**Background**

We supply robot arms to builders of welding cells, who bolt them into their own machines and sell the cell under their own name. They ask for a six-axis arc-welding robot arm that arrives dressed for MIG welding and reaches into frames and box-shaped work, where a loose torch cable snags. Drivers and controller stand in a separate cabinet, and the power source stands beside it.

**Goals**

- Payload 6 kg, with its centre up to 100 mm beyond the tool face and 50 mm off its axis.
- Reach 1.5 m, from the swivel axis to the tool face.
- Repeatability ±0.1 mm at the wire tip.
- At least 140°/s at the shoulder and 220°/s at every other axis; swivel at least ±150°.
- The torch cable, 24 mm thick, must not catch on the work.
- After a collision, a fitter must be able to restore the zero of any axis on site.

**Constraints**

- 400 arms a year.
- At most 200 kg, ready to weld but without wire.
- It stands on a level floor or plinth, on four M16 screws in a 300 mm square.
- The torch mount has a 55 mm recess, six M4 screws on a 65 mm circle and a hole for a 4 mm dowel.
- The arm carries a wire feeder (allow 150 N) and a 300 × 103 mm wire spool to ISO 544 (allow 200 N).
- Welding current is 350 A at 60 % duty. It must not pass through the arm.
- Motor supply 220 V.
- Spatter, grinding dust, 0 to 40 °C, two shifts.
- Brakes on all axes and mechanical stops on the three main ones, for a cell to ISO 10218-1.
- Production cost at most €9,000, dressed, without cabinet and power source.

# The design

## What the stretched arm asks

The worst static case is the arm held out level with full payload. The links are 165 mm from swivel to shoulder, 580 mm to the elbow, then 195 mm up and 715 mm forward to the wrist centre. Stretched, that gives 165 + 580 + √(195² + 715²) = 1,486 mm. The tool face lies 116 mm further on, at 1.60 m. The elbow has to open 75° from square for this, and has 80°.

At the wrist, the payload's centre lies √(216² + 50²) = 222 mm from the bend axis.

| Axis | Needed, N m | Rated drive, N m |
|---|---|---|
| Swivel | acceleration only | 4.8 × 83.7 × 0.75 = 300, peak 900 |
| Shoulder | about 500, from estimated link masses | 6.4 × 129 × 0.8 = 660 |
| Elbow | about 165, likewise | 3.2 × 81 × 0.8 = 207 |
| Roll, bend | 60 N × 0.222 m = 13, plus about 3 for the wrist | 38 and 21 |
| Twist | 60 N × 0.05 m = 3 | 0.32 × 41.3 × 0.85 = 11 |

The full feeder allowance adds about 150 N × 0.47 m = 70 N m at the shoulder, which makes about 570 of the 660. The shoulder and elbow reducers are rated at 784 and 245 N m, above what their motors give at rated torque. With an estimated 60 kg m² stretched out, the swivel's peak gives 900 / 60 = 15 rad/s², so it is at full speed in 0.3 s. The shoulder's peak torque alone puts 1,960 / 0.3 / 2 = 3.3 kN on each anchor screw on the pulled side, which is little for M16 of class 12.9, with a proof load of about 150 kN.

## Where the cables run decides the layout

| Choice | Taken | Rejected | Why |
|---|---|---|---|
| Torch cable | through roll axis and wrist | outside the forearm | its loop would catch in box-shaped work |
| Swivel | hollow reducer, motor beside the axis | motor on the axis | the harness would have to wind round the base through 340° |
| Wrist motors | in the forearm | behind the elbow | that needs concentric shafts and more gears; the two 0.7 kg motors load the elbow by only 6 N m |
| Lower arm | ductile iron | aluminium | the same section would bend about 170/72 = 2.4 times as much |
| Spur gears | tempered steel, hobbed last | case-hardened, ground flanks | a second heat treatment and flank grinding cost too much |
| Link castings | sand | permanent moulds | nine castings, most with cores; 400 a year does not repay steel dies |

Iron goes below the elbow and aluminium above it, where each kilogram loads two motors.

## Six joints, three kinds of drive

Swivel, shoulder and elbow have cycloidal reducers with their own main bearings. The swivel motor drives a 54-tooth gear through a 21-tooth pinion. A fixed steel tube of 43 mm bore carries the harness up the middle, half filled.

Roll and bend have strain wave reducers behind toothed belts. The roll unit's 56 mm bore takes a fixed guide tube, and inside that a tube of 30 mm bore for the torch cable. The wrist motors' leads lie between the two.

Twist is the hard one, because its drive must cross the bend axis and leave the middle free. Two 3:1 belts lead to a pulley on that axis. A mitre pair then turns a side shaft, whose 17-tooth pinion drives a 78-tooth ring round the hollow flange. Bending therefore also turns the flange, and the controller must correct for it. The driver limits the mitre gears to 3.5 N m, half their rating.

## Pieces and how they are made

| Pieces | Material | Process and what it asks |
|---|---|---|
| Base, turret, lower arm | ductile iron | sand cast and milled; 1.5° draft, 3 mm stock on seats |
| Elbow housing, forearm, wrist housing, three covers | aluminium A356 | the same |
| Base box, hoods, feeder bracket, motor plates | steel S235 | laser cut, bent where needed |
| Spool bracket, guide arm | steel S355 | laser cut, bent |
| Rear plate of the belt case | aluminium 5052-H32 | laser cut |
| Four spur gears | 42CrMo4, tempered | turned, then hobbed; the hob needs run-out |
| Tool flange, swivel stop | 42CrMo4, tempered | turned |
| Plain shafts, roll sleeve, trunnion, stop posts, cable tube | steel C45 | turned; running seats ground |
| Mitre housing, wrist cap, idler seat | aluminium 6061-T6 | milled |
| Guide tubes, wrist bush | acetal | turned |
| Feeder insulator | phenolic laminate | routed, so no edge is charred |
| Gaskets | nitrile rubber | die cut |

Motors, reducers, belts, pulleys, mitre gears, bearings, seals, feeder, spool holder and torch are bought.

## Keeping current in and dust out

The feeder stands on laminate, the spool turns on a moulded hub, and a laminate disc lies behind the torch. The screws at feeder and torch pass through insulating bushes. Welding current has its own 70 mm² cable.

The base box is welded shut and has gaskets at its three openings. The forearm covers, elbow cover and belt case have gaskets too.

From the sockets to the motors the harness has no joint. Between the foot of the swivel's tube and its grip on the turret, each cable has at least 475 mm free, so ±170° twists it by 170 / 0.475 = 358° a metre. From the turret a conduit loops past the shoulder, is clamped to the lower arm and enters the elbow.

## Building it up, and opening it again

1. Fit the swivel reducer into the turret, set the turret on the base and screw the carrier from below. Then fit the swivel's stop and motor.
2. Fit the shoulder drive and lower arm. Build the elbow with its elbow and roll drives aside, then add it.
3. Fit the forearm and slide the wrist between its cheeks. A straight driver reaches the bend reducer's sixteen output screws through the empty left bearing seat. The left ear is a separate housing and follows.
4. Draw in the harness and plug in the wrist motors, the bend motor while it is still outside. Lay their belts with the motor plates slid toward the wrist, then tension them.
5. Fit the box, covers and welding equipment, and set the zeros.

The box lid gives access to the encoder battery and the swivel stop. The wrist belts lie behind the two forearm covers. Five axes have reamed holes on both links for a zero pin or a two-pin gauge. At the twist the gauge fits a hole in the wrist's cap and the flange's dowel, with the torch off.

## Check against the brief

| Target | Verdict |
|---|---|
| 6 kg at the stated offset | The wrist's motors suffice as calculated; its reducers and bearings, and the loads at shoulder and elbow, to be tested |
| Reach 1.5 m | Met: 1.60 m at the tool face, 1.49 m at the wrist centre |
| ±0.1 mm | To be tested. Twist play is 0.05/39 + 0.03/15/4.59 = 1.7 mrad, or 0.08 mm at the nozzle's mouth, 46 mm off the axis; swivel play adds 0.1/54/32.54 × 1,970 = 0.11 mm there, with the arm and torch stretched out. Together they can fill 0.19 of the 0.2 mm band before the reducers' lost motion, so the swivel's mesh needs less play, say by an adjustable motor seat |
| Speeds | To be tested. Set for 160°/s at the shoulder and 259°/s or more elsewhere; this asks up to 4,900 rpm of motors rated near 3,000 |
| Swivel ±150° | Met: ±170° |
| Torch cable clear of the work | It runs through the roll axis, between the forearm's beams and through the flange; the beams are open above and below, so its bow there is to be tested at full bend |
| Zero restored on site | Holes for pins or a gauge are drawn on all six axes; the pins and the gauge are not in the model yet and must be added; the torch comes off for the twist |
| 400 a year | Processes chosen for it |
| 200 kg | 182 kg estimated; to be weighed |
| Foot and torch mount | Met: four M16 in a 300 mm square; 55 mm pilot, six M4 on 65 mm, 4 mm dowel |
| Feeder and spool | Met at rest: spool bracket 200 N × 129.5 mm / 456 mm³ = 57 MPa, where S355 yields at 355; feeder bracket, with the forearm upright and the feeder's middle about 80 mm off the plate, 150 N × 80 mm / 171 mm³ = 70 MPa of S235's 235, without counting its ribs. Stress and fatigue in motion are still to be worked out |
| 350 A kept off the arm | Insulated at terminal, feeder, spool and torch; resistance and heating to be tested |
| 220 V | Met: all six motors are 220 V types |
| Dust, spatter, temperature, two shifts | To be tested; the life of reducers, bearings and belts has to be calculated |
| Brakes and stops | Fitted; conformity to be assessed |
| €9,000 | Not costed, which must be done before release; sand castings, bought drives and unground gears serve it |

These weak spots stay open:

- The gear flanks run near their limit at peak torque: an estimated 680 MPa at the swivel and 720 at the twist, against 770. The twist's 50 MPa in hand is thin for an estimate: calculate it with load factors, and widen the teeth or lower the driver's limit if it falls short.
- The swivel harness has almost no twist in reserve, since its cables bear 360° a metre. It needs a longer loop or a shorter range; the ±150° asked for would give 150 / 0.475 = 316°.
- The swivel stop bends in a full-speed crash and is then replaced; a badly bent one may jam in its bore. It needs jacking threads in its flange, and a proof for ISO 10218-1 that it stops the arm's ½ × 60 × 4.5² = 610 J.
- Two small idler bosses in the forearm may be porous; the first casting must be cut open there.

design.py (build123d, millimetres) builds the pieces and their assembly, and ends with product, the parts list, where each made piece names the folder of its shop programs. Its other words: bodies: what moves as one, the first standing still; joins: how the copies of a body hold; joints: a tree, each at 0 in the pose drawn; couples: gears, screws, belts and cables; cables: drawn only; order: each copy with the way it comes from, and how far; show: about six seconds of the product at work; stands: false if it is held, hung or bolted down; mounted: what a wall, door or bench holds; yearly: how many are made in a year; spec: the ratings, loads, sizes and flows of such a product; drives: what moves each axis; tools: tool points with their payload; unit: two parts of one bought reducer or screw. Part 1 of 6:

FILE: design.py
"""Six-axis arc-welding robot with a hollow wrist: 6 kg, 1.5 m, dressed with feeder, spool holder and torch."""

import math
from functools import cache
from typing import NamedTuple

from build123d import *


# ---------------------------------------------------------------- axes
BENCH = 25  # level of the bench that the foot stands on; the anchor screws go this deep into it
J2_X, J2_Z = -165, 445  # shoulder axis, from the middle of the foot
ARM = 580  # shoulder to elbow
OFFSET = 195  # elbow to roll axis
FORE = 715  # elbow to wrist centre, along the roll axis
FLANGE = 116  # wrist centre to tool face
LEAN, RISE, BEND = 14.5, 14, 94

# Each link is built in its own frame, with its joint at the origin.
TURRET = Pos(0, 0, BENCH)
LOWER_ARM = TURRET * Pos(J2_X, 0, J2_Z) * Rot(0, LEAN, 0)
ELBOW = LOWER_ARM * Pos(0, 0, ARM) * Rot(0, RISE - LEAN, 0)
FOREARM = ELBOW * Pos(-FORE, 0, OFFSET)
WRIST = FOREARM * Rot(0, 90 - BEND, 0)
# The round parts of a joint are built along z; these frames lay them on its axis.
ALONG_Y, ALONG_X = Rot(-90, 0, 0), Rot(0, 90, 0)
J2_ON_TURRET = Pos(J2_X, 0, J2_Z) * ALONG_Y
J3_ON_ARM = Pos(0, 0, ARM) * ALONG_Y
J4_ON_ELBOW = Pos(0, 0, OFFSET) * ALONG_X
J4_ON_FOREARM = Pos(FORE, 0, 0) * ALONG_X

STOCK = 3  # machining stock on cast faces
DRAFT = math.tan(math.radians(1.5))
LEAD_IN = 0.6  # chamfer at the mouth of every seat
REAMED = 0.1  # left a side for the reamer
CORNER = 10.5  # radius in milled pockets and cut windows
SLIP = 0.03  # off a spigot or shaft that slides into its seat
CLOSE = 0.015  # the same where both are ground and must run true
H7 = 0.02  # the middle of h7, off the pilots of motors and reducers; seats that centre a case on its input are H7, and are finished in one set-up
EASY = 0.1  # on the milled seats that only take a reducer's output, which centres nothing and is held by its screws
TIGHT = 0.012  # N7: interference of a small bearing in its seat; the thin rings slide in H7
K5, M5 = 0.005, 0.02  # interference of a bearing on its ground shaft; of the trunnion's, which is held by its fit alone and has clearance C3
GASKET, SQUEEZED = 1, 0.85  # flat gaskets, as cut and as fitted
CORD, GROOVE, GROOVE_DEPTH = 2.5, 3, 2  # O-rings and their grooves
SLACK, TAKE_UP = 6, 2  # travel of the plates that tighten the belts: to lay a belt over its flanges, and past its nominal length
DOWEL, DOWEL_LENGTH, DOWEL_SET = 4, 10, 6  # ISO 2338, and how deep it is pressed in
ZERO_PIN, SMALL_ZERO_PIN = 6, 4  # reamed holes on both sides of each joint, which the mastering pins line up
NIP = 0.3  # a piece that clamps a bearing ends this much short of its own seat, and so bears on the ring alone, which may be 0.15 under its width
PITCH = {3: 0.5, 4: 0.7, 5: 0.8, 6: 1, 8: 1.25, 10: 1.5, 12: 1.75, 16: 2}  # ISO metric coarse
TAP_DRILL = {3: 2.5, 4: 3.3, 5: 4.2, 6: 5, 8: 6.8, 10: 8.5, 12: 10.2}
CLEARANCE = {3: 3.4, 4: 4.5, 5: 5.5, 6: 6.6, 8: 9, 10: 11, 12: 13.5, 16: 18}
COUNTERBORE = {3: 6.5, 4: 8, 5: 10, 6: 11, 8: 15, 10: 18, 12: 20, 16: 28}
HEAD = {3: (5.5, 2.5), 4: (7, 3), 5: (8.5, 4), 6: (10, 5), 8: (13, 6), 10: (16, 8), 12: (18, 10), 16: (24, 14)}  # ISO 4762: head, key
CENTRE = ((0, 0),)


# ---------------------------------------------------------------- sketches
def at_x(x, way=1):
    """The plane across x, with coordinates (y, z) if it looks along +x."""
    return Plane((x, 0, 0), x_dir=(0, way, 0), z_dir=(way, 0, 0))


def at_y(y, way=-1):
    """The plane across y, with coordinates (x, z) if it looks along -y and (x, -z) if along +y."""
    return Plane((0, y, 0), x_dir=(1, 0, 0), z_dir=(0, way, 0))


def at_z(z, way=1):
    """The plane across z, with coordinates (x, y) if it looks up and (x, -y) if down."""
    return Plane((0, 0, z), x_dir=(1, 0, 0), z_dir=(0, 0, way))


def polar(r, degrees):
    return r * math.cos(math.radians(degrees)), r * math.sin(math.radians(degrees))


def ring(d, n, start=0):
    return tuple(polar(d / 2, start + 360 * k / n) for k in range(n))


def grid(xs, ys):
    return tuple((x, y) for x in xs for y in ys)


def laid(plane, points):
    return [plane.location * Pos(*p) for p in points]


def flipped(points):
    return tuple((u, -v, *rest) for u, v, *rest in points)


def outline(corners):
    """A flat face inside corners (u, v) or (u, v, radius)."""
    points, legs = [Vector(*c[:2]) for c in corners], []
    for k, corner in enumerate(corners):
        here = points[k]
        back, on = (points[k - 1] - here).normalized(), (points[(k + 1) % len(points)] - here).normalized()
        if len(corner) > 2 and corner[2]:
            half = math.radians(back.get_angle(on)) / 2
            run, crest = corner[2] / math.tan(half), corner[2] / math.sin(half) - corner[2]
            legs.append([here + back * run, here + (back + on).normalized() * crest, here + on * run])
        else:
            legs.append([here])
    edges = []
    for leg, following in zip(legs, legs[1:] + legs[:1]):
        if len(leg) == 3:
            edges.append(Edge.make_three_point_arc(*leg))
        if (following[0] - leg[-1]).length > 1e-6:
            edges.append(Edge.make_line(leg[-1], following[0]))
    return Face(Wire(edges))


def inset(corners, by):
    """The same corners moved inward by one distance, or by one for each side; radii follow."""
    points = [Vector(*c[:2]) for c in corners]
    hand = math.copysign(1, sum(a.cross(b).Z for a, b in zip(points, points[1:] + points[:1])))
    steps, moved = by if isinstance(by, (list, tuple)) else [by] * len(points), []
    for k, corner in enumerate(corners):
        come, go = (points[k] - points[k - 1]).normalized(), (points[(k + 1) % len(points)] - points[k]).normalized()
        turn = come.cross(go).Z
        shift = (go * steps[k - 1] - come * steps[k]) * (hand / turn)
        radius = corner[2] if len(corner) > 2 else 0
        grow = math.copysign(1, turn * hand) * (steps[k - 1] + steps[k]) / 2
        moved.append((corner[0] + shift.X, corner[1] + shift.Y, radius and max(radius - grow, 1.5)))
    return moved


def oblong(u0, u1, v0, v1, r=0):
    return [(u0, v0, r), (u1, v0, r), (u1, v1, r), (u0, v1, r)]


def window(size, at=(0, 0)):
    """The corners of a milled or cut opening of (length, width)."""
    return oblong(at[0] - size[0] / 2, at[0] + size[0] / 2, at[1] - size[1] / 2, at[1] + size[1] / 2, CORNER)


def turned(profile, frame=Location()):
    """The solid of a half section (r, z[, radius]) about the z of a frame."""
    return Solid.revolve(Plane.XZ * outline(profile), 360, Axis.Z).moved(frame)


def broken(profile, by=0.4):
    """A half section with a chamfer on every square outside edge; other corners that have a radius keep it."""
    points, out = [Vector(*p[:2]) for p in profile], []
    hand = sum(a.cross(b).Z for a, b in zip(points, points[1:] + points[:1]))
    for k, here in enumerate(points):
        come, go = (here - points[k - 1]).normalized(), (points[(k + 1) % len(points)] - here).normalized()
        square = here.X > 0 and come.cross(go).Z * math.copysign(1, hand) > 0.99
        out += [(p.X, p.Y) for p in (here - come * by, here + go * by)] if square else [profile[k]]
    return out


def rod(d, z0, z1, frame=Location()):
    return Solid.make_cylinder(d / 2, abs(z1 - z0), at_z(min(z0, z1))).moved(frame)


def prism(corners, plane, length):
    return Solid.extrude(plane * outline(corners), plane.z_dir * length)


def lofted(sections, ruled=False):
    """The solid through (plane, corners) pairs."""
    return Solid.make_loft([(plane * outline(corners)).outer_wire() for plane, corners in sections], ruled)


# ---------------------------------------------------------------- machined features
class Cut(NamedTuple):
    """A machined feature: it starts on face, whose normal looks at the tool, and goes depth into the metal."""

    kind: str  # face: open all round; seat: a bore that fits; pocket: one that clears, a window or a slot; groove: for an O-ring; drill; ream; tap
    face: Plane
    points: tuple
    d: float  # or (length, width)
    depth: float

    def on(self, frame):
        return self._replace(face=Plane(frame * self.face.location))

    @property
    def drilled(self):
        """Depth of the hole that is tapped or reamed."""
        return self.depth + (3 * PITCH[self.d] if self.kind == "tap" else 0.5)

    def solids(self):
        d, depth = self.d, self.depth
        if isinstance(d, tuple):
            tool = prism(oblong(-d[0] / 2, d[0] / 2, -d[1] / 2, d[1] / 2, min(CORNER, min(d) / 2)), at_z(-depth), depth)
        elif self.kind == "seat":
            tool = turned([(0, 0), (d / 2 + LEAD_IN, 0), (d / 2, -LEAD_IN), (d / 2, -depth), (0, -depth)])
        elif self.kind == "groove":
            tool = turned(oblong((d - GROOVE) / 2, (d + GROOVE) / 2, -depth, 0))
        elif self.kind == "tap":
            core = TAP_DRILL[d] / 2
            tool = turned([(0, 0), (d / 2, 0), (d / 2, -depth), (core, -depth), (core, -self.drilled), (0, -self.drilled)])
        elif self.kind == "ream":
            tool = turned([(0, 0), (d / 2, 0), (d / 2, -depth), (d / 2 - REAMED, -depth), (d / 2 - REAMED, -self.drilled), (0, -self.drilled - 0.3 * (d - 2 * REAMED))])
        else:
            tool = rod(d, -depth, 0)
        return [tool.moved(self.face.location * Pos(*p)) for p in self.points]


def seat(face, d, depth, points=CENTRE):
    return Cut("seat", face, points, d, depth)


def pocket(face, d, depth, points=CENTRE):
    return Cut("pocket", face, points, d, depth)


def face_groove(face, bore, points=CENTRE):
    """For the O-ring of that bore."""
    return Cut("groove", face, points, bore + CORD, GROOVE_DEPTH)


def faced(face, d, points=CENTRE, stock=STOCK + 1):
    """The stock above a face, taken off in a circle of d or an oblong of (length, width)."""
    return Cut("face", face.offset(stock), points, d, stock)


def spot_faced(face, d, points=CENTRE, stock=STOCK + 1):
    """The same between walls."""
    return pocket(face.offset(stock), d, stock, points)


def drill(face, d, depth, points=CENTRE):
    return Cut("drill", face, points, d, depth)


def ream(face, d, depth, points=CENTRE):
    return Cut("ream", face, points, d, depth)


def tap(face, size, depth, points=CENTRE):
    return Cut("tap", face, points, size, depth)


def machine(cuts):
    """Takes the features off the part that is being built."""
    for cut in cuts:
        add(cut.solids(), mode=Mode.SUBTRACT)


def threads(cuts):
    """The tapped holes among the features, as the parts list wants them."""
    return [{"male": False, "d": c.d, "pitch": PITCH[c.d], "from": list(c.face.from_local_coords((*p, 0))), "to": list(c.face.from_local_coords((*p, -c.depth)))} for c in cuts if c.kind == "tap" for p in c.points]


class Screws(NamedTuple):
    """A set of ISO 4762 screws, class 12.9, fitted with thread locker: the heads bear on face, and the thread begins after grip."""

    size: int
    length: int
    face: Plane
    points: tuple
    grip: float
    gap: float = 0  # what of the grip lies between the two pieces

    def on(self, frame):
        return self._replace(face=Plane(frame * self.face.location))

    @property
    def places(self):
        return [self.face.location * Pos(*p) for p in self.points]

    def through(self, above=0):
        return drill(self.face.offset(above), CLEARANCE[self.size], self.grip - self.gap + above, self.points)

    def slots(self, way, slack=SLACK):
        """Slots that let the clamped piece slide that way to slacken its belt."""
        size = tuple(CLEARANCE[self.size] + (slack + TAKE_UP) * abs(k) for k in way)
        return pocket(self.face, size, self.grip, tuple(tuple(u - k * (slack - TAKE_UP) / 2 for u, k in zip(p, way)) for p in self.points))

    def sunk(self, depth):
        return pocket(self.face.offset(depth), COUNTERBORE[self.size], depth, self.points)

    def tapped(self, depth=None):
        return tap(self.face.offset(-self.grip), self.size, depth or math.ceil(self.length - self.grip + 2 * PITCH[self.size]), self.points)


# ---------------------------------------------------------------- outer shapes of the links
FOOT, FOOT_WAIST, FOOT_H, ANCHOR = 346, 322, 22, 300  # foot plate and the square of its anchor screws
DRUM_R, DRUM_H, DRUM_BORE = 155, 165, 290  # radius at the foot
RIM_R, RIM_Z, DECK_Z, POT_R = 161, 168, 234, 141  # turret rim and deck, and the pot that hangs in the drum
SHOULDER_R, SHOULDER_MOUTH, SHOULDER_END = 98, -56, 68  # barrel of the shoulder, and its ends in y
ZERO_LUG, ZERO_Y, ZERO_Z = 17, 57, 116  # lug on that barrel: degrees behind its top, middle and height
# neck of the turret: z, front, rear, left, right
NECK = [(180, -158, 44, -66, 68), (235, -164, 24, -60, 68), (285, -181, -14, -56, 68), (335, -208, -50, -55, 68), (385, -236, -76, -54, 68), (430, -250, -84, -53, 68)]
NECK_POCKET = [(-135, 218, 10), (-124, 262, 40), (-172, 338, 12), (-260, 338), (-260, 190), (-160, 190)]  # in its front, (x, z)
ARM_HUB, ARM_TOP_HUB, ARM_FACE, ARM_PARTING = 100, 104, 111, 122  # y of the hub faces, the inner face and the widest line
# lower arm: z, front, rear, outer face, width of the outer chamfers
ARM_ROWS = [(0, -87, 87, 160, 17), (40, -81, 89, 165, 18), (110, -61, 92, 179, 21), (200, -43, 93, 192, 24), (300, -37, 91, 197, 25), (400, -36, 87, 195, 25), (490, -48, 81, 183, 22), (550, -65, 74, 171, 18), (ARM, -70, 70, 166, 16)]
ARM_MIDDLE, ARM_PAD, PAD_FACE, ELBOW_STOP_R = 28, (18, 116), 90, 95  # x of the waist's middle; (x, z) and y of the pad that meets the shoulder's buffers; radius of the elbow's
ARM_PADS = ((*ARM_PAD, 16, 18), (0, ARM - ELBOW_STOP_R, 14, 14))  # x, z, half width, half height
ELBOW_R, ELBOW_MOUTH, ELBOW_END = 77, -50, 78  # barrel of the elbow, and its ends in y
ROLL_R, ROLL_FRONT, ROLL_REAR = 78, -245, -62  # barrel of the roll axis, and its ends in x
# neck of the elbow: z, ridge in front, front corners, rear, left, right
ELBOW_NECK = [(-28, -70, -58, 0, -47, 56), (20, -110, -92, -30, -49, 58), (60, -146, -126, -62, -53, 60), (92, -176, -155, -82, -59, 62)]
ELBOW_CHIN = [(84, -181, -160, -84, -54, 59), (104, -214, -184, -90, -62, 64), (140, -238, -216, -96, -66, 66), (170, -238, -222, -104, -64, 64)]
FEEDER_SEAT, FEEDER_SEAT_END = 84, 122  # z of the seat, x of its end
BELT_CASE_FRONT, BELT_FLOOR = -96, -88
BELT_CASE = [(-168, -36, 14), (-62, -43, 40), (-24, -58, 40), (58, -58, 57), (58, 58, 57), (-24, 58, 40), (-62, 43, 40), (-168, 36, 14)]  # (y, z) about the roll axis
BELT_ROOM = [(-152, -26, 18), (-62, -35, 40), (-20, -46, 30), (46, -46, 45), (46, 46, 45), (-20, 46, 30), (-62, 35, 40), (-152, 26, 18)]  # cored 6 clear of the belt's spans
SIDE_BOX, SIDE_BOX_FACE, SIDE_COVER_TOP = [(-204, 108, 14), (-112, 108, 14), (-100, 200, 30), (-130, 250, 20), (-204, 250, 14)], 104, 152  # (x, z), then y
SIDE_COVER_RIM, SIDE_COVER_BEVEL = SIDE_BOX_FACE + SQUEEZED, [26, 16, 26, 44, 16]  # its facets, along each side of that outline
# forearm seen from the side, (x, z) from the wrist centre
BEAM = [(-52, -52, 48), (22, -53, 70), (110, -28, 300), (226, -12, 120), (324, -54, 120), (438, -53, 14), (438, 102, 14), (235, 86, 900), (100, 70, 300), (24, 53, 60), (-52, 52, 48)]
COVER_BEVEL = [16, 17, 17, 18, 18, 9, 10, 10, 11, 13, 16]  # along each side of that outline
COVER_SEAT, COVER_TOP = 77, 101
COVER_RIM = COVER_SEAT + SQUEEZED
CHANNEL, CHANNEL_TOP, BRIDGE = 39, 35, 262  # half width and ceiling of the way between the beams; x where the top closes
LEFT_CHEEK, RIGHT_CHEEK, RIGHT_HUB = 66, 59, 37  # inner faces at the wrist
ROOT_R, ROOT_FACE, ROOT_BACK = 75, FORE + ROLL_FRONT - 2, 440  # the heads of the root's screws bear on its back
WRIST_R, WRIST_TOP, WRIST_FACE, WRIST_CAP = 56, -56, -102, -114  # ring of the wrist, and its levels
WRIST_BLOCK, WRIST_BLOCK_W, WRIST_LUG = 64, 26, 57  # reach and half width of the block on its left; radius at which its four lugs stand
EAR_R, EAR_IN, EAR_OUT = 49, 22, 34  # right ear: radius and faces
LEFT_EAR_FOOT, LEFT_EAR_TOP = -46, 29  # the left ear is the mitre housing, screwed onto the block
ZERO_PLATE, ZERO_PLATE_T, HUB_FLAT = (26, 20), 1, 51  # dark plates on the wrist's block and on a flat at the front of the right cheek's hub


def foot_outline():
    half, waist = FOOT / 2, FOOT_WAIST / 2
    side = [(half, -half, 22), (half, -118, 12), (waist, -100, 12), (waist, 100, 12), (half, 118, 12)]
    return [(x * c - y * s, x * s + y * c, r) for c, s in ((1, 0), (0, 1), (-1, 0), (0, -1)) for x, y, r in side]


@cache
def base_skin():
    foot = foot_outline()
    with BuildPart() as base:
        add(lofted([(at_z(-STOCK), foot), (at_z(FOOT_H), inset(foot, 0.7))], ruled=True))
        add(turned([(0, 10), (DRUM_R + 5, 10), (DRUM_R + 5, FOOT_H), (DRUM_R, FOOT_H, 4), (DRUM_R - 2.6, DRUM_H), (0, DRUM_H)]))
    return base.part


def neck_section(front, rear, left, right):
    """The neck is bowed in front and behind."""
    return [(front + 15, left, 7), (rear - 4, left, 7), (rear, 0, 200), (rear - 4, right, 7), (front + 15, right, 7), (front - 2, 0, 110)]


@cache
def turret_skin():
    def barrel(y):
        return SHOULDER_R - abs(y) * DRAFT

    end = SHOULDER_END + STOCK
    with BuildPart() as turret:
        add(turned([(0, RIM_Z), (RIM_R, RIM_Z, 2), (RIM_R, RIM_Z + 17, 5), (151, RIM_Z + 20, 5), (143, DECK_Z - 5, 20), (0, DECK_Z + 2)], Rot(0, 0, 180)))
        add(lofted([(at_z(z), neck_section(*row)) for z, *row in NECK]))
        fillet(turret.edges(Select.NEW), 6)
        add(turned([(0, SHOULDER_MOUTH), (barrel(SHOULDER_MOUTH), SHOULDER_MOUTH, 3), (SHOULDER_R, 0), (barrel(end), end), (0, end)], J2_ON_TURRET * Rot(0, 0, 90)))
        fillet(turret.edges(Select.NEW), 10)
        lug = Pos(J2_X, 0, J2_Z) * Rot(0, ZERO_LUG, 0)
        add(lofted([(at_z(88), oblong(-20, 20, 40, 66, 5)), (at_z(ZERO_Z), oblong(-13, 13, ZERO_Y - 9, ZERO_Y + 9, 4))]).moved(lug))
        add(prism(NECK_POCKET, at_y(34), 60) - rod(2 * SHOULDER_R + 10, -60, 60, J2_ON_TURRET), mode=Mode.SUBTRACT)
    return turret.part


def arm_section(front, rear, outer, bevel):
    """Across the lower arm, (x, y): a box with chamfered edges, widest at the parting."""
    lean = (outer - bevel - ARM_PARTING) * 2 * DRAFT
    half = [(0, ARM_FACE, 14, 10), (0, ARM_PARTING, 0, 7), (lean, outer - bevel, 0, 12), (lean, outer, bevel, 12)]
    return [(rear - a - b, y, r) for a, y, b, r in half] + [(front + a + b, y, r) for a, y, b, r in half[::-1]]


@cache
def lower_arm_skin():
    with BuildPart() as arm:
        add(lofted([(at_z(z), arm_section(*row)) for z, *row in ARM_ROWS]))
        for (z, *row), sweep in ((ARM_ROWS[0], 1), (ARM_ROWS[-1], -1)):  # the round ends
            half = [*arm_section(*row)[:4], (0, row[2]), (0, ARM_FACE)]
            add(Solid.revolve(at_z(z) * outline(half), 180, Axis((0, 0, z), (0, sweep, 0))))
        for z, face, r in ((0, ARM_HUB, 77), (ARM, ARM_TOP_HUB, 59)):
            add(turned([(0, face - STOCK), (r, face - STOCK), (r + 1, ARM_PARTING - 2), (0, ARM_PARTING - 2)], Pos(0, 0, z) * ALONG_Y))
        for x, z, w, h in ARM_PADS:
            add(lofted([(at_y(y), inset(oblong(x - w, x + w, z - h, z + h, 4), by)) for y, by in ((ARM_FACE + 3, -1), (PAD_FACE - STOCK, 0))]))
    return arm.part


def elbow_section(ridge, front, rear, left, right):
    return [(front, left, 12), (rear - 3, left, 10), (rear, 0, 200), (rear - 3, right, 10), (front, right, 12), (ridge, 0, 30)]


@cache
def elbow_skin():
    def barrel(y):
        return ELBOW_R - abs(y) * DRAFT

    end, front, rear, top = ELBOW_END + STOCK, ROLL_FRONT - STOCK, ROLL_REAR + STOCK, FEEDER_SEAT + STOCK
    shelf = [(-48, 40), (60, 8), (FEEDER_SEAT_END, 54, 6), (FEEDER_SEAT_END + 2, top), (-30, top), (-48, 66)]
    with BuildPart() as elbow:
        add(turned([(0, ELBOW_MOUTH), (barrel(ELBOW_MOUTH), ELBOW_MOUTH, 3), (ELBOW_R, 0), (barrel(end), end), (0, end)], ALONG_Y * Rot(0, 0, 90)))
        add(lofted([(at_z(z), elbow_section(*row)) for z, *row in ELBOW_NECK]))
        add(lofted([(at_z(z), elbow_section(*row)) for z, *row in ELBOW_CHIN]))
        add(turned([(0, front), (ROLL_R, front), (ROLL_R, -158, 30), (56, -118, 20), (56, -80), (0, -80)], J4_ON_ELBOW * Rot(0, 0, 180)))
        add(prism(BELT_CASE, at_x(rear), BELT_CASE_FRONT - STOCK - rear).moved(Pos(0, 0, OFFSET)))
        add(lofted([(at_y(y), inset(shelf, abs(y) * DRAFT)) for y in (-47, 0, 56)], ruled=True))
        add(lofted([(at_y(0), inset(SIDE_BOX, -3)), (at_y(SIDE_BOX_FACE + STOCK), SIDE_BOX)], ruled=True))
        add(lofted([(at_z(OFFSET + 66), oblong(-216, -160, -26, 26, 6)), (at_z(OFFSET + 87), oblong(-210, -166, -20, 20, 5))]))  # pad on top
        add(lofted([(at_y(-50), [(64, 76, 3), (114, 76, 3), (114, 58, 3), (80, 36, 3)]), (at_y(-30), [(70, 74, 2), (112, 74, 2), (112, 59, 2), (82, 40, 2)])]), mode=Mode.SUBTRACT)
    return elbow.part


@cache
def forearm_skin():
    """The forearm before the way between its beams is taken out."""
    side, root = COVER_SEAT + STOCK, ROOT_FACE + STOCK
    with BuildPart() as forearm:
        add(lofted([(at_y(y), inset(BEAM, (abs(y) - COVER_SEAT) * DRAFT)) for y in (-side, 0, side)], ruled=True))
        add(turned([(0, 345), (50, 345), (72, 410, 120), (ROOT_R, 450, 200), (ROOT_R, root), (0, root)], ALONG_X * Rot(0, 0, 180)))
    return forearm.part


def fork(grow=0):
    """The gap between the beams seen from above, (x, y), as far as the bridge."""
    left, right, way = LEFT_CHEEK + grow, RIGHT_CHEEK + grow, CHANNEL + grow
    return [(-70, -left), (122, -left, 80), (196, -way, 80), (BRIDGE + grow, -way, 34), (BRIDGE + grow, way, 34), (196, way, 80), (126, right, 80), (-70, right)]


@cache
def forearm_channel():
    with BuildPart() as channel:
        add(prism(fork(), at_z(-100), 220))
        add(turned([(0, RIGHT_HUB), (49, RIGHT_HUB, 2), (51, RIGHT_CHEEK + 5), (0, RIGHT_CHEEK + 5)], ALONG_Y), mode=Mode.SUBTRACT)
        add(prism(oblong(-HUB_FLAT, 0, -14, 14, 1), at_y(RIGHT_CHEEK + 5), RIGHT_CHEEK + 5 - RIGHT_HUB), mode=Mode.SUBTRACT)
        add(prism([(215, -CHANNEL), (428, -CHANNEL, 36), (428, CHANNEL, 36), (215, CHANNEL)], at_z(-100), 100))
        add(prism([(-CHANNEL, -26, 8), (-20, -39, 8), (20, -39, 8), (CHANNEL, -26, 8), (CHANNEL, CHANNEL_TOP, 14), (-CHANNEL, CHANNEL_TOP, 14)], at_x(215), ROOT_BACK - STOCK - 215))
    return channel.part


def softened(body, radius, levels):
    """A cover with its creases at these levels of y rounded."""
    return body.fillet(radius, [edge for edge in body.edges() if any(all(abs(v.Y - y) < 0.01 for v in edge.vertices()) for y in levels)])


def cover_skin(side, wall=0):
    """A forearm cover, or with a wall the room inside it."""
    levels = [(COVER_RIM - STOCK - wall, [0] * len(BEAM)), (COVER_SEAT + 9 - wall / 3, [0.4] * len(BEAM)), (COVER_TOP - wall, [b - wall / 2 for b in COVER_BEVEL])]
    body = lofted([(at_y(side * y), inset(BEAM, [b + wall for b in by])) for y, by in levels], ruled=True)
    return body if wall else softened(body, 3, [side * y for y, _ in levels[1:]])


def side_cover_skin(wall=0):
    """The faceted cover on the right of the elbow, or with a wall the room inside it."""
    levels = [(SIDE_COVER_RIM - STOCK - wall, [0] * len(SIDE_BOX)), (SIDE_COVER_TOP - 20 - wall / 2, [1] * len(SIDE_BOX)), (SIDE_COVER_TOP - wall, [b - wall / 2 for b in SIDE_COVER_BEVEL])]
    body = lofted([(at_y(y), [(x, z, max(r, 8 - wall)) for x, z, r in inset(SIDE_BOX, [b + wall for b in by])]) for y, by in levels], ruled=True)
    return body if wall else softened(body, 3, [y for y, _ in levels[1:]])


def wrist_outline():
    """The ring with four lugs and the block of the side shaft, (x, y)."""

    def lug(a):
        return [(*polar(WRIST_R + 0.5, a - 14), 5), (*polar(WRIST_LUG + 7, a - 6), 5), (*polar(WRIST_LUG + 7, a + 6), 5), (*polar(WRIST_R + 0.5, a + 14), 5)]

    def bow(a):
        return [(*polar(WRIST_R + 1.5, a + k), WRIST_R - 4) for k in (-13, 13)]

    block = [(-WRIST_BLOCK_W, -WRIST_BLOCK, 4), (WRIST_BLOCK_W, -WRIST_BLOCK, 4)]
    return [*bow(0), *lug(45), *bow(90), *lug(135), *bow(180), *lug(225)[:3], (-WRIST_BLOCK_W, -52, 3), *block, (WRIST_BLOCK_W, -52, 3), *lug(315)[1:]]


@cache
def wrist_skin():
    with BuildPart() as wrist:
        add(lofted([(at_z(z), inset(wrist_outline(), by)) for z, by in ((WRIST_FACE - STOCK, 0), (WRIST_TOP - 3, 0.9), (WRIST_TOP, 2.6))], ruled=True))
        add(turned([(0, -60), (46, -60), (44, WRIST_TOP + 1, 2), (36, WRIST_TOP + 8, 3), (0, WRIST_TOP + 8)]) & prism(oblong(-60, 60, -60, EAR_OUT - 1), at_z(-70), 40))
        add(turned([(0, EAR_IN), (EAR_R, EAR_IN, 3), (EAR_R, EAR_OUT), (0, EAR_OUT)], ALONG_Y * Rot(0, 0, 90)))
        add(prism([(-40, -20), (-33, -60), (33, -60), (40, -20)], at_y(EAR_OUT - 0.5), EAR_OUT - EAR_IN - 1))
        block = oblong(-WRIST_BLOCK_W - 1, WRIST_BLOCK_W + 1, ZERO_PLATE_T - WRIST_BLOCK - STOCK, -EAR_IN, 4)
        add(lofted([(at_z(z), inset(block, by)) for z, by in ((WRIST_FACE - STOCK, 0), (LEFT_EAR_FOOT + STOCK, 1.2))], ruled=True))
    return wrist.part


# ---------------------------------------------------------------- motors, gears and belts; all that is inside
class Servo(NamedTuple):
    """An AC servo with brake and absolute encoder; its flange lies on z = 0, its shaft points along +z and its plugs along +x."""

    frame: int
    pilot: int
    circle: int
    screw: int
    flange: int
    shaft: int
    reach: int
    stator: int
    brake: int
    cap: int
    cap_d: int
    plug: float  # how far the sockets stand out

    @property
    def holes(self):
        return ring(self.circle, 4, 45)

    @property
    def nose(self):
        """Height of the pilot; the large motors carry an O-ring on it."""
        return 5 if self.frame >= 80 else 2.5

    @property
    def power(self):
        return self.frame / 2 + self.plug, 0, -self.stator - self.brake / 2

    @property
    def signal(self):
        return self.frame / 2 + self.plug, 0, -self.stator - self.brake - self.cap / 2


SERVO_100 = Servo(100, 95, 115, 8, 12, 19, 35, 100, 36, 27, 78, 14)  # J1
SERVO_130 = Servo(130, 110, 145, 8, 14, 22, 50, 100, 46, 42, 84, 24)  # J2
SERVO_80 = Servo(80, 70, 90, 6, 8, 19, 35, 82, 48, 27, 74, 12)  # J3
SERVO_60 = Servo(60, 50, 70, 5, 7, 14, 28, 52, 35, 20, 58, 10)  # J4
SERVO_40 = Servo(40, 30, 46, 4, 6, 8, 25, 56, 34, 20, 37, 3)  # J5 and J6
SHAFT, GEAR_SHAFT, FLAT = 8, 10, 0.5  # small shafts of the wrist, those of its mitre gears, and the depth of their flats
BELT_PITCH, BELT_W, PULLEY_HUB, SET_SCREW_Z = 3, 9, 5, 3.2  # 3GT, which bears 180 N at this width
PULLEY_FACE, PULLEY_FLANGE, PULLEY_RIM = 10.3, 1.2, 1.5  # the rim stands this much over the teeth
BELT_LINE, PULLEY_END = PULLEY_HUB + PULLEY_FLANGE + PULLEY_FACE / 2, PULLEY_HUB + 2 * PULLEY_FLANGE + PULLEY_FACE  # from the end of a pulley's hub
SMALL, LARGE = 18, 54  # teeth of the pulleys in the forearm
# The spur gears are hobbed last, from steel that is bought tempered to 30 HRC, so no quench moves their teeth.
# At the motors' peak their flanks bear 680 MPa at the swivel and 720 at the twist; the steel endures 770.
BACKLASH = 0.025  # of the module, off each spur tooth: 0.1 at the swivel's mesh and 0.05 at the twist's


class Key(NamedTuple):
    """DIN 6885 A: width, length, the depths of the keyways in shaft and hub, and the chamfer."""

    width: int
    length: int
    sunk: float
    proud: float
    edge: float

    def place(self, d, z):
        return Pos(d / 2 - self.sunk, 0, z) * ALONG_X

    def seat(self, d, z, side=1):
        """In a shaft of d, toward +x or -x, with its middle at z."""
        return pocket(at_x(side * d / 2, side), (self.width, self.length), self.sunk, ((0, z),))

    def way(self, d, z0, z1, side=1):
        return prism(oblong(0, side * (d / 2 + self.proud), -self.width / 2, self.width / 2), at_z(z0), z1 - z0)


KEY, ROLL_KEY, SMALL_KEY = Key(6, 20, 3.5, 2.8, 0.4), Key(5, 12, 3, 2.3, 0.3), Key(2, 10, 1.2, 1, 0.2)  # on the large motors, the roll motor, and the 8 mm shafts and the roll sleeve
MITRE_KEY, LONG_KEY = Key(3, 10, 1.8, 1.4, 0.2), Key(3, 16, 1.8, 1.4, 0.2)  # in the mitre gears; in the mitre shaft's pulley
KEY_Z, SMALL_KEY_Z, PULLEY_KEY_Z, MITRE_KEY_Z = 20, 17, 9, 18  # their middles, from a large and a small motor's flange, a hub's end and the apex


class Belt(NamedTuple):
    """An endless belt from a pulley at the origin to one on +x."""

    first: int
    second: int
    teeth: int

    @property
    def radii(self):
        return [n * BELT_PITCH / (2 * math.pi) for n in (self.first, self.second)]

    @property
    def centres(self):
        (a, b), c = self.radii, self.teeth * BELT_PITCH / 2
        for _ in range(20):
            slant = math.asin((a - b) / c)
            c = (self.teeth * BELT_PITCH - a * (math.pi + 2 * slant) - b * (math.pi - 2 * slant)) / (2 * math.cos(slant))
        return c

    @property
    def slant(self):
        return math.asin((self.radii[0] - self.radii[1]) / self.centres)

    def start(self, turn):
        """Where along the belt a tooth lies, if the first pulley has a groove at that angle."""
        return (math.pi / 2 - self.slant - math.radians(turn)) * self.radii[0] % BELT_PITCH

    def point(self, s, h):
        """The point s along the loop, clockwise from the top of the first pulley, and h outside the pitch line."""
        (a, b), slant, c = self.radii, self.slant, self.centres
        run, wrap = c * math.cos(slant), b * (math.pi - 2 * slant)
        s %= self.teeth * BELT_PITCH
        if s < run:
            return (a + h) * math.sin(slant) + s * math.cos(slant), (a + h) * math.cos(slant) - s * math.sin(slant)
        if s < run + wrap:
            x, y = polar(b + h, 90 - math.degrees(slant + (s - run) / b))
            return c + x, y
        if s < 2 * run + wrap:
            x, y = self.point(2 * run + wrap - s - 1e-9, h)
            return x, -y
        return polar(a + h, math.degrees(slant - (s - 2 * run - wrap) / a) - 90)

    def follows(self, turn):
        """The angle of a groove of the second pulley."""
        return math.degrees(math.pi / 2 - self.slant - (self.start(turn) - self.centres * math.cos(self.slant)) % BELT_PITCH / self.radii[1])


# J1: hollow cycloidal reducer 50C, carrier on the base, case under the turret
J1_SEAT, J1_FLANGE, J1_JOINT, J1_TOP = 38, 62, 84, 106  # levels: carrier, underside and top of the case's flange, top of the unit
J1_OD, J1_PILOT, J1_CARRIER = 222, 182, 150
J1_MODULE, J1_WHEEL, J1_PINION, J1_UNIT_RATIO = 2, 54, 21, 32.54
J1_MOTOR_X, J1_MOTOR_Z = J1_MODULE * (J1_WHEEL + J1_PINION) / 2, 154
J1_GEAR_Z, J1_GEAR_W, J1_BEARING_Z, J1_SEAL_Z = 111, 14, 127, 139
SLEEVE, SLEEVE_BEARING, SLEEVE_BEARING_W = 60, 78, 10  # bearing 6812, on J1 and J4
TUBE, TUBE_BORE, TUBE_FLANGE, TUBE_FOOT, TUBE_TOP, TUBE_SEAL = 48, 43, 70, J1_SEAT - 4, 158, 62  # the harness fills half of the bore
TRACK_BORE, TRACK_Z, TRACK_W = 47.4, 134, 14  # thin steel sleeve on the tube, for its seal
TUNNEL, TUNNEL_FLOOR = 31, 6  # half width and floor of the harness's way under the carrier
GUARD_Z, GUARD_T = J1_SEAT + 3, 2  # a plate over that way keeps the harness 11 under the turning heads of the case's screws
GUARD_SCREWS = Screws(5, 12, at_z(GUARD_Z + GUARD_T), grid((116,), (-52, 52)), GUARD_T)
J1_MOTOR = Pos(J1_MOTOR_X, 0, J1_MOTOR_Z) * Rot(180, 0, 0)
ANCHOR_SCREWS = Screws(16, FOOT_H + 3 + BENCH, at_z(FOOT_H + 3), grid(*[(-ANCHOR / 2, ANCHOR / 2)] * 2), FOOT_H + 3)
J1_CARRIER_SCREWS = Screws(12, 35, at_z(18, -1), ring(120, 8)[1:], J1_SEAT - 18)  # the eighth hole lies over the tunnel
J1_CASE_SCREWS = Screws(10, 35, at_z(J1_FLANGE, -1), ring(204, 8, 22.5), J1_JOINT - J1_FLANGE)
J1_GEAR_SCREWS = Screws(5, 16, at_z(J1_GEAR_Z + 8), ring(76, 6), 8)
TUBE_SCREWS = Screws(4, 10, at_z(TUBE_FOOT, -1), ring(62, 3, 60), J1_SEAT - TUBE_FOOT)
# A tempered pin goes in through the rear of the drum; the turret's lug meets the polyurethane on its nose at 170.7 degrees. It bends in a crash and is changed through the box's lid.
J1_STOP, J1_STOP_NOSE, J1_STOP_TIP, J1_STOP_FACE, J1_STOP_Z, J1_STOP_FLANGE = 25, 20, 125, 175, 107, 6
J1_STOP_PLACE = Pos(0, 0, J1_STOP_Z) * ALONG_X
J1_STOP_SCREWS = Screws(5, 16, at_z(J1_STOP_FACE + J1_STOP_FLANGE), ring(38, 2, 90), J1_STOP_FLANGE)


class Cycloid(NamedTuple):
    """A solid cycloidal reducer and the levels of its joint along the axis."""

    servo: Servo
    motor: int
    back: int
    joint: int
    flange: int
    output: int
    od: int
    pilot: int
    output_d: int
    hub: int  # of the input gear
    ratio: int
    vent: tuple  # grease hole in the output
    seal: int  # bore of the O-ring on the output's face, between that hole and the screws


J2 = Cycloid(SERVO_130, 2, 30, SHOULDER_END, 88, ARM_HUB + 4, 189, 160, 140, 36, 129, (0, 36), 85)  # size 80N
J3 = Cycloid(SERVO_80, 18, 46, ELBOW_END, 94, ARM_TOP_HUB + 4, 133, 113, 94, 32, 81, (0, -18), 50)  # size 25N
ARM_FLOOR = 128  # of the pockets in the lower arm's hubs
J2_CASE_SCREWS = Screws(8, 35, at_z(J2.flange), ring(175, 16, 11.25), J2.flange - J2.joint)
J3_CASE_SCREWS = Screws(5, 25, at_z(J3.flange), ring(123, 16, 11.25), J3.flange - J3.joint)
J2_OUTPUT_SCREWS = Screws(10, 40, at_z(ARM_FLOOR), tuple(polar(56, a + k) for a in (30, 150, 270) for k in (-30, -10, 10, 30)), ARM_FLOOR - J2.output)
J3_OUTPUT_SCREWS = Screws(8, 35, at_z(ARM_FLOOR), tuple(polar(36, a + k) for a in (90, 210, 330) for k in (-24, 0, 24)), ARM_FLOOR - J3.output)
J2_MOTOR, J3_MOTOR = Pos(0, 0, J2.motor) * Rot(0, 0, 75), Pos(0, 0, J3.motor) * Rot(0, 0, -90)
# The shoulder and the elbow each have two posts, spigoted into lugs and sleeved with polyurethane; the lower arm's pads meet them about 2 degrees past the range.
J2_STOP_R, J2_STOPS, J3_STOPS = math.hypot(*ARM_PAD), (-144, 95), (-76, 76)  # in degrees behind upright
POST, POST_SEAT, POST_H, POST_SPIGOT, POST_DEPTH, POST_SUNK = 30, SHOULDER_END, 41, 22, 6, 12.5
BUFFER, BUFFER_H = 42, 20
J2_STOP_SCREWS, J3_STOP_SCREWS = [Screws(12, 50, at_z(POST_SEAT + POST_H - POST_SUNK), tuple(polar(r, a - 90) for a in stops), POST_H - POST_SUNK + POST_DEPTH) for r, stops in ((J2_STOP_R, J2_STOPS), (ELBOW_STOP_R, J3_STOPS))]


class SnapRing(NamedTuple):
    """A flat snap ring: the diameters of its groove and of its free edge, and its thickness."""

    groove: float
    edge: float
    t: float

    @property
    def width(self):
        return self.t + 0.1


# J4: large-bore strain wave reducer 32 behind a belt; levels along the roll axis, from the elbow
J4_OUTPUT, J4_JOINT, J4_BACK, J4_INPUT, J4_BEARING, J4_PULLEY = ROLL_FRONT - 6, -225, -186, -180, -100, -90
J4_OD, J4_PILOT, J4_OUTPUT_D, J4_BORE, J4_RATIO, J4_SPIGOT = 142, 118, 112, 56, 50, 4  # the sleeve's spigot is this long
# The sleeve's bearing takes the generator's thrust both ways: its outer ring lies between a shoulder and a snap ring,
# and its inner ring between the sleeve's shoulder and the pulley, which a second snap ring holds.
J4_SHOULDER, J4_SHOULDER_BORE = J4_PULLEY + 3, 73
BORE_RING, SHAFT_RING = SnapRing(79.6, 74, 2), SnapRing(58.8, 63.4, 1.5)  # SB 78 and SW 60
# A lip seal in front of the bearing keeps the grease off the belt; the reducer's own seal shuts the way along the guide tube.
J4_TRACK, J4_SEAL, J4_SEAL_W, J4_SEAL_Z = 63, 85, 10, J4_BEARING - 7  # its air side
J4_INNER_SEAL, J4_INNER_SEAL_W, J4_OUTPUT_BACK = 70, 6, J4_JOINT - 3
J4_BELT, J4_PLATE_T, REAR_PLATE_T = Belt(80, 40, 140), 6, 5
J4_LINE = Rot(0, 0, -90)  # from the axis toward its motor
J4_AT_MOTOR = J4_LINE * Pos(J4_BELT.centres, 0, 0)
J4_MOTOR = J4_AT_MOTOR * Pos(0, 0, BELT_CASE_FRONT - J4_PLATE_T) * Rot(0, 0, 90)
J4_CASE_SCREWS = Screws(5, 25, at_z(J4_JOINT - 14, -1), ring(131, 12, 15), 14)
J4_OUTPUT_SCREWS = Screws(5, 35, at_z(ROOT_BACK - FORE, -1), tuple(polar(34, a + k) for a in range(45, 360, 90) for k in (-11.25, 11.25)), FORE + J4_OUTPUT - ROOT_BACK)  # eight of its sixteen holes
J4_SLEEVE_SCREWS = Screws(3, 10, at_z(J4_INPUT + 5), ring(70, 6), 5)
J4_PLATE_SCREWS = Screws(5, 12, at_z(0, -1), grid((-26, 26), (-37, 37)), J4_PLATE_T)  # in the motor's frame
GUIDE_SEAT = ROLL_REAR + SQUEEZED + REAR_PLATE_T  # outer face of the rear plate
REAR_SCREWS = Screws(4, 12, at_x(GUIDE_SEAT), ((-161, -16), (-161, 16), (-100, -35.5), (-100, 35.5), (-8, -52), (-8, 52), (48, -21), (48, 21)), GUIDE_SEAT - ROLL_REAR, SQUEEZED)
GUIDE_BORE, GUIDE_OD, GUIDE_FLANGE = 50, 54, 72
INNER_BORE, INNER_OD, INNER_END, LEAD_SLOT = 30, 36, -315, 12  # the torch cable has a tube of its own; the wrist's leads lie round it
GUIDE_SCREWS = Screws(3, 14, at_z(GUIDE_SEAT + 9), ring(63, 4, 45), 9)

# J5 and J6: levels from the middle of the forearm, on its right along +y and on its left along -y
LEFT = Rot(90, 0, 0)
J5_OUTPUT, J5_JOINT, J5_FLANGE, J5_OUTPUT_D, J5_PILOT, J5_OD, J5_RATIO = EAR_OUT - 3, 62, 70, 62, 66, 80, 100
WRIST_PLATE_T, WRIST_MOTOR_Z, IDLER_Z = 4, 62, 35
J5_PLATE, J5_PULLEY, J6_PLATE, J6_FIRST, J6_SECOND = 68, 73, 52, 60, 78  # seats of the plates; ends of the pulleys' hubs
SHAFT_END = J6_SECOND + 18  # of the shafts under the left cover
J5_BELT, J6_BELT, J6_MOTOR_BELT = Belt(SMALL, SMALL, 232), Belt(LARGE, SMALL, 188), Belt(LARGE, SMALL, 149)
J5_SLOPE = math.degrees(math.asin(WRIST_MOTOR_Z / J5_BELT.centres))
J6_SLOPE = math.degrees(math.asin(IDLER_Z / J6_BELT.centres))
J6_MOTOR_SLOPE = math.degrees(math.asin((WRIST_MOTOR_Z - IDLER_Z) / J6_MOTOR_BELT.centres))
J5_MOTOR_X, IDLER_X = polar(J5_BELT.centres, J5_SLOPE)[0], polar(J6_BELT.centres, J6_SLOPE)[0]
J6_MOTOR_X = IDLER_X + polar(J6_MOTOR_BELT.centres, J6_MOTOR_SLOPE)[0]
J5_MOTOR = ALONG_Y * Pos(J5_MOTOR_X, -WRIST_MOTOR_Z, J5_PLATE)
J6_MOTOR = LEFT * Pos(J6_MOTOR_X, WRIST_MOTOR_Z, J6_PLATE)
IDLER = LEFT * Pos(IDLER_X, IDLER_Z, J6_PLATE)
PLATE_SLOTS, TO_WRIST = ((-36, 10), (-36, -24), (10, -32)), (-1, 0)
MOTOR_WINDOW = (-28, 24, 21.5)  # its ends and half height, from the motor's axis
J5_PLATE_SCREWS = Screws(4, 12, at_z(WRIST_PLATE_T), flipped(PLATE_SLOTS), WRIST_PLATE_T)
J6_PLATE_SCREWS = Screws(4, 12, at_z(WRIST_PLATE_T), PLATE_SLOTS, WRIST_PLATE_T)
IDLER_T, IDLER_BOSS, IDLER_BEARING, IDLER_BEARING_W = 8, 7, 22, 7  # two bearings 608
IDLER_SCREWS = Screws(4, 14, at_z(IDLER_T), ((34, 0), (-24, 25), (-24, -25)), IDLER_T)
J5_CASE_SCREWS = Screws(3, 14, at_z(J5_FLANGE), ring(73, 8, 22.5), J5_FLANGE - J5_JOINT)
J5_OUTPUT_SCREWS = Screws(3, 12, at_z(EAR_IN + 2, -1), ring(55, 16, 11.25), J5_OUTPUT - EAR_IN - 2)
SMALL_BEARING, SMALL_BEARING_W = 22, 6  # 6900, sealed
SMALL_SEAT = SMALL_BEARING - TIGHT
PILOT, PILOT_BEARING, PILOT_W, PILOT_Z = 6, 13, 5, 25  # bearing 686 on the inner end of the mitre shaft; it floats in its seat
TRUNNION_Z, TRUNNION_FACE, MITRE_ROOM, END_CAP = 66.5, 79.5, 46, 25  # inner face of its sealed bearing 6812, which floats in the left cheek; outer face; its pilot
TRUNNION_SCREWS = Screws(3, 20, at_z(TRUNNION_FACE - 2), ring(52, 4, 45), TRUNNION_FACE - 2 - WRIST_BLOCK)
J6_MODULE, J6_WHEEL, J6_PINION = 1, 78, 17

MITRE_MODULE, MITRE_TEETH, MITRE_BACK, MITRE_SCREW_Z = 1.5, 20, 24, 21  # levels from the apex
MITRE_PLAY, SHIM = 0.01, 0.5  # of the module, off each tooth; a shim behind each gear is picked to give this 0.03 at the mesh
SIDE_SHAFT = J6_MODULE * (J6_WHEEL + J6_PINION) / 2
J6_SEAL_Z, J6_GEAR_Z, J6_GEAR_W, J6_BEARING_Z, J6_BEARING_W = -53, -63, 12, -80, 13  # the upper faces
J6_BEARING, J6_BEARING_OD, J6_SLEEVE, J6_SEAL = 70, 100, 52, 62
FLANGE_D, FLANGE_PILOT, FLANGE_BORE, FLANGE_SEAL = 75, 55, 45, 90  # tool face: pilots 55 h7 and 45 H7, six M4
EAR_SCREWS = Screws(4, 20, at_z(-56.5, -1), grid((-18, 18), (33, 56)), 56.5 + LEFT_EAR_FOOT)
EAR_SPIGOT, EAR_DOWEL = 26, (-19, -44.5)
RING_GEAR_SCREWS = Screws(4, 20, at_z(J6_GEAR_Z - 4.5), ring(61, 6), J6_GEAR_Z - 4.5 - J6_BEARING_Z + NIP, NIP)
TOOL_CIRCLE, TORCH_DISC, BUSH_T = 65, 6, 2  # the torch's insulating disc, and the collars of its screws' bushes
TOOL_SCREWS, TOOL_DOWEL = Screws(4, 20, at_z(-FLANGE - 12, -1), ring(TOOL_CIRCLE, 6, 30), 12), (TOOL_CIRCLE / 2, 0)
WRIST_CAP_SCREWS = Screws(5, 16, at_z(WRIST_FACE - 6.5, -1), ring(2 * WRIST_LUG, 4, 45), 6.5, NIP)
COVER_HOLES = ((-14, 43), (103, 63), (235, 78), (366, 89), (430, 50), (429, -22), (366, -44), (235, -9), (103, -20), (-14, -43))
LEFT_COVER_SCREWS = Screws(4, 16, at_y(-COVER_SEAT - 8), COVER_HOLES, 8, SQUEEZED)
RIGHT_COVER_SCREWS = Screws(4, 16, at_y(COVER_SEAT + 8, 1), flipped(COVER_HOLES), 8, SQUEEZED)
COVER_WALL = 4


def motor_screws(servo, length):
    return Screws(servo.screw, length, at_z(-servo.flange, -1), servo.holes, servo.flange)


J1_MOTOR_SCREWS, J2_MOTOR_SCREWS, J3_MOTOR_SCREWS = motor_screws(SERVO_100, 25), motor_screws(SERVO_130, 25), motor_screws(SERVO_80, 16)
J4_MOTOR_SCREWS, WRIST_MOTOR_SCREWS = motor_screws(SERVO_60, 12), motor_screws(SERVO_40, 10)
J1_PINION_SCREW = Screws(6, 12, at_z(SERVO_100.reach + 2), CENTRE, 2)
J2_INPUT_SCREW = Screws(6, 50, at_z(SERVO_130.reach + 38), CENTRE, 38)
J3_INPUT_SCREW = Screws(6, 50, at_z(SERVO_80.reach + 38), CENTRE, 38)


# ---------------------------------------------------------------- covers and fittings
class Gland(NamedTuple):
    """A fitting that goes through a wall and has a locknut behind it; its thread has a pitch of 1.5."""

    thread: int
    bore: int
    flats: int
    length: int


class Bush(NamedTuple):
    """A split rubber grommet with a hole (u, v, d) for each cable; its head lies on z = 0 of its place."""

    place: Location
    hole: int  # or (length, width)
    wall: int
    ways: tuple
    headed: bool = True  # without a head it is a plug, pushed down a hole


CONDUIT, WELD_CABLE, LINER, GAS_HOSE = 34, 17, 8, 6  # diameters; the welding cable has 70 mm2
POWER_LEAD, SIGNAL_LEAD, POWER_BUNDLE, SIGNAL_BUNDLE = 9, 6, 15, 12  # of the swivel and the shoulder; the upper arm's leads in their two braided sleeves
CONDUIT_UNION, WELD_UNION, LINER_UNION = Gland(40, CONDUIT, 46, 30), Gland(25, WELD_CABLE, 29, 30), Gland(16, LINER, 20, 26)
TERMINAL, GAS_UNION = Gland(22, WELD_CABLE, 32, 22), Gland(14, GAS_HOSE, 19, 18)
CLINCH_HOLE = 5.4  # for self-clinching nuts M4
BOX_SIDE, BOX_TOP, BOX_REAR, BOX_T, PANEL_T = 123, 158, 297, 2, 4  # inside faces of the box behind the base
BOX_HOLES = grid((112,), (50, 95, 140))
BOX_LEFT_SCREWS = Screws(5, 10, at_y(-BOX_SIDE - BOX_T), BOX_HOLES, BOX_T)
BOX_RIGHT_SCREWS = Screws(5, 10, at_y(BOX_SIDE + BOX_T, 1), flipped(BOX_HOLES), BOX_T)
# The box is welded shut all round, and has gaskets on the base's pad, under the connector plate and under its lid
BOX_LOW, BOX_SEAT, BOX_FRONT = 8, J1_STOP_FACE, J1_STOP_FACE + SQUEEZED  # its underside; the pad's face; the front wall's
BOX_PAD, BOX_MOUTH, BOX_MOUTH_AT = oblong(-60, 60, BOX_LOW, 146, 8), (96, 118), (0, 75)
BOX_FRONT_SCREWS = Screws(4, 10, at_x(BOX_FRONT + BOX_T), grid((-54, 54), (38, 81, 124)), BOX_T + SQUEEZED, SQUEEZED)
PANEL_FACE, PANEL_WINDOW, PANEL_Z = BOX_REAR + BOX_T + SQUEEZED + PANEL_T, (208, 108), 81
PANEL_OUTLINE = oblong(2 - BOX_SIDE, BOX_SIDE - 2, PANEL_Z - 71, PANEL_Z + 71, 5)
PANEL_SCREWS = Screws(4, 10, at_x(PANEL_FACE), grid((-108, 0, 108), (PANEL_Z - 61, PANEL_Z + 61)), PANEL_T + SQUEEZED, SQUEEZED)
# The lid carries the battery, and opens the way to the terminals and the swivel's stop
LID_Z, LID_T, LID_X, HATCH = BOX_TOP + BOX_T + SQUEEZED, 3, 238, (84, 200)
LID = oblong(LID_X - 57, LID_X + 57, -115, 115, 5)
LID_SCREWS = Screws(4, 10, at_z(LID_Z + LID_T), grid((LID_X - 50, LID_X + 50), (-108, 0, 108)), LID_T + SQUEEZED, SQUEEZED)
BATTERY_AT, HOLDER_FLOOR = at_z(LID_Z, -1).location * Pos(LID_X, -50) * Rot(0, 0, 90), 3
BATTERY_SCREWS = Screws(3, 6, at_z(HOLDER_FLOOR), ((-34, 0), (34, 0)), HOLDER_FLOOR)  # in the holder's frame
# The sockets stand upright, 80 apart: they are 57 wide over their levers' pins.
POWER_SOCKET, SIGNAL_SOCKET, WELD_TERMINAL, GAS_INLET = (74, PANEL_Z), (-6, PANEL_Z), (-66, 50), (-66, 108)  # (y, z) on the connector plate
SIZE_16B, SIZE_10B, OVER_LEVERS = 103, 83, 57  # the sockets' holes are this far apart, by 32
SOCKETS = ((POWER_SOCKET, SIZE_16B), (SIGNAL_SOCKET, SIZE_10B))
SOCKET_SCREWS = Screws(4, 8, at_x(PANEL_FACE + 4), tuple((y + u, z + v) for (y, z), size in SOCKETS for u, v in grid((-16, 16), (-size / 2, size / 2))), 4)
LUG_T = 1.6  # the base and the box each have an earth screw of their own, on a bare spot inside the box
EARTH_SCREW, BOX_EARTH_SCREW = [Screws(4, 8, at_x(x + LUG_T), ((y, 56),), LUG_T) for x, y in ((BOX_SEAT, 36), (BOX_FRONT + BOX_T, 92))]
ENTRY_AT = (0, 33)  # the harness enters flat, below the guard
BASE_BUSH = Bush(at_x(BOX_SEAT).location * Pos(*ENTRY_AT), (84, 26), 12, (
    (0, -2, WELD_CABLE), (18, -2, POWER_BUNDLE), (-17, -2, SIGNAL_BUNDLE), (32, 5, POWER_LEAD), (33, -6, POWER_LEAD), (-27, 6, SIGNAL_LEAD), (-29, -5, SIGNAL_LEAD), (-36, 2, GAS_HOSE),
))
HOOD_T, HOOD_TOP, HOOD_LEFT, HOOD_RIGHT, SIDE_HOOD_TOP, PAD_Z = 1.5, 324, -60, 68, 298, 238  # inside faces of the turret's hoods; its machined pads
HOOD_HOLES = ((36, 249), (108, 249))
HOOD_LEFT_SCREWS = Screws(4, 8, at_y(HOOD_LEFT - HOOD_T), HOOD_HOLES, HOOD_T)
HOOD_RIGHT_SCREWS = Screws(4, 8, at_y(HOOD_RIGHT + HOOD_T, 1), flipped(HOOD_HOLES[1:]), HOOD_T)
HOOD_PLUG = 12  # a driver reaches that screw through a plugged hole in the side hood
SIDE_HOOD_FRONT, SIDE_HOOD_REAR, SIDE_HOOD_OUT = -40, 162, 222
PILLARS = ((-16, 84), (-16, 122), (84, 84))
SIDE_HOOD_SCREWS = Screws(6, 10, at_z(SIDE_HOOD_TOP + HOOD_T), PILLARS, HOOD_T)
CONDUIT_GLAND, WELD_GLAND = (166, 246), (202, 274)  # (y, z) in the front of the side hood
# A clamp on the turret holds the harness where it leaves the motor hood, through a slot with an edge strip.
# That slot and the one for the shoulder's leads are open to the front, so the hood slides off the harness
GRIP, GRIP_H, HOOD_SLOT, HOOD_SLOT_AT, LEAD_SLIT = Pos(46, 114, PAD_Z), 58, (232, 40), (44, 278), 12
GRIP_WAYS = ((-17, 36, WELD_CABLE), (1, 26, POWER_BUNDLE), (18, 30, SIGNAL_BUNDLE), (-4, 47, GAS_HOSE), (9, 48, POWER_LEAD), (21, 49, SIGNAL_LEAD))  # x, height, diameter
GRIP_SCREWS = Screws(6, 60, at_z(50), ((-36, 0), (36, 0)), 50)
LEAD_GROMMET, HOOD_GROMMET, HOOD_WAYS = (24, 290), 30, ((-4, -2, POWER_LEAD), (5, 4, SIGNAL_LEAD))  # (x, z) in the hood's left side; its hole; it grips the shoulder's leads
CLAMP_X, CLAMPS, CLAMP_H = 46, ((190, 199), (290, 199)), 44  # on the lower arm: x; z, and y of the seat
CLAMP_SCREWS = Screws(6, 45, at_z(36), ((-22, 0), (26, 0)), 36)
CLAMP_PLACES = [Pos(CLAMP_X, y, z) * ALONG_Y for z, y in CLAMPS]
CORE_HOLES, CORE_HOLE = ((ARM_MIDDLE, 191), (ARM_MIDDLE, 435)), 16
SIDE_COVER_SCREWS = Screws(4, 25, at_y(SIDE_BOX_FACE + 16, 1), flipped(((-195, 117), (-117, 134), (-132, 240), (-195, 241))), 16, SQUEEZED)
CONDUIT_ELBOW, SIDE_WALL = Pos(-156, SIDE_COVER_TOP, 168) * ALONG_Y * Rot(0, 0, -15), 4
GROMMET, GROMMET_Y, GROMMET_HOLE = (-134, 117), -63, 40  # elbow: left grommet (x, z)
REAR_BUSH = Bush(Pos(-102.2, 85, 176) * Rot(0, 7.4, 0) * at_x(0).location, 25, 7, tuple((*p, 5 + (k > 3)) for k, p in enumerate(ring(14, 6))))  # in the sloping rear of the side box
MOTOR_WAY = Pos(0, -24, 0) * Rot(0, -62, 0)  # from the elbow barrel into the neck
MOTOR_BUSH = Bush(MOTOR_WAY * Pos(0, 0, 85), 26, 6, ((4, 1, 7), (-5, -1, 5)), headed=False)
FOREARM_BUSH = Bush(Pos(352, 3, CHANNEL_TOP) * Rot(180, 0, 0), 25, 5, ((-3, -7, 5), (-5, -1, 5), (5, 1, 5), (3, 7, 5)))  # under the wrist motors
BRACKET_T, SPOOL, SPOOL_Y, SPOOL_PLATE_T = 4, (18, 418), -184, 6
FEEDER_BRACKET_SCREWS = Screws(6, 16, at_z(FEEDER_SEAT + BRACKET_T), grid((20, 100), (-20, 20)), BRACKET_T)
# The feeder is live: it stands on a plate of laminate, and its screws pass the bracket in insulating bushes
INSULATOR_T, FEEDER_BUSH, FEEDER_COLLAR, WASHER_T = 6, 9, 3, 1.6
FEEDER_FOOT = FEEDER_SEAT + BRACKET_T + INSULATOR_T
FEEDER_SCREWS = Screws(6, 25, at_z(FEEDER_SEAT - FEEDER_COLLAR - WASHER_T, -1), grid((145, 212), (-18, 18)), WASHER_T + FEEDER_COLLAR + BRACKET_T + INSULATOR_T)
SPOOL_BRACKET_SCREWS = Screws(8, 16, at_z(PAD_Z + SPOOL_PLATE_T), grid((-4, 36), (-112, -84)), SPOOL_PLATE_T)
SPOOL_FRAME = Pos(SPOOL[0], SPOOL_Y, SPOOL[1]) * LEFT  # on the outer face of the spool bracket
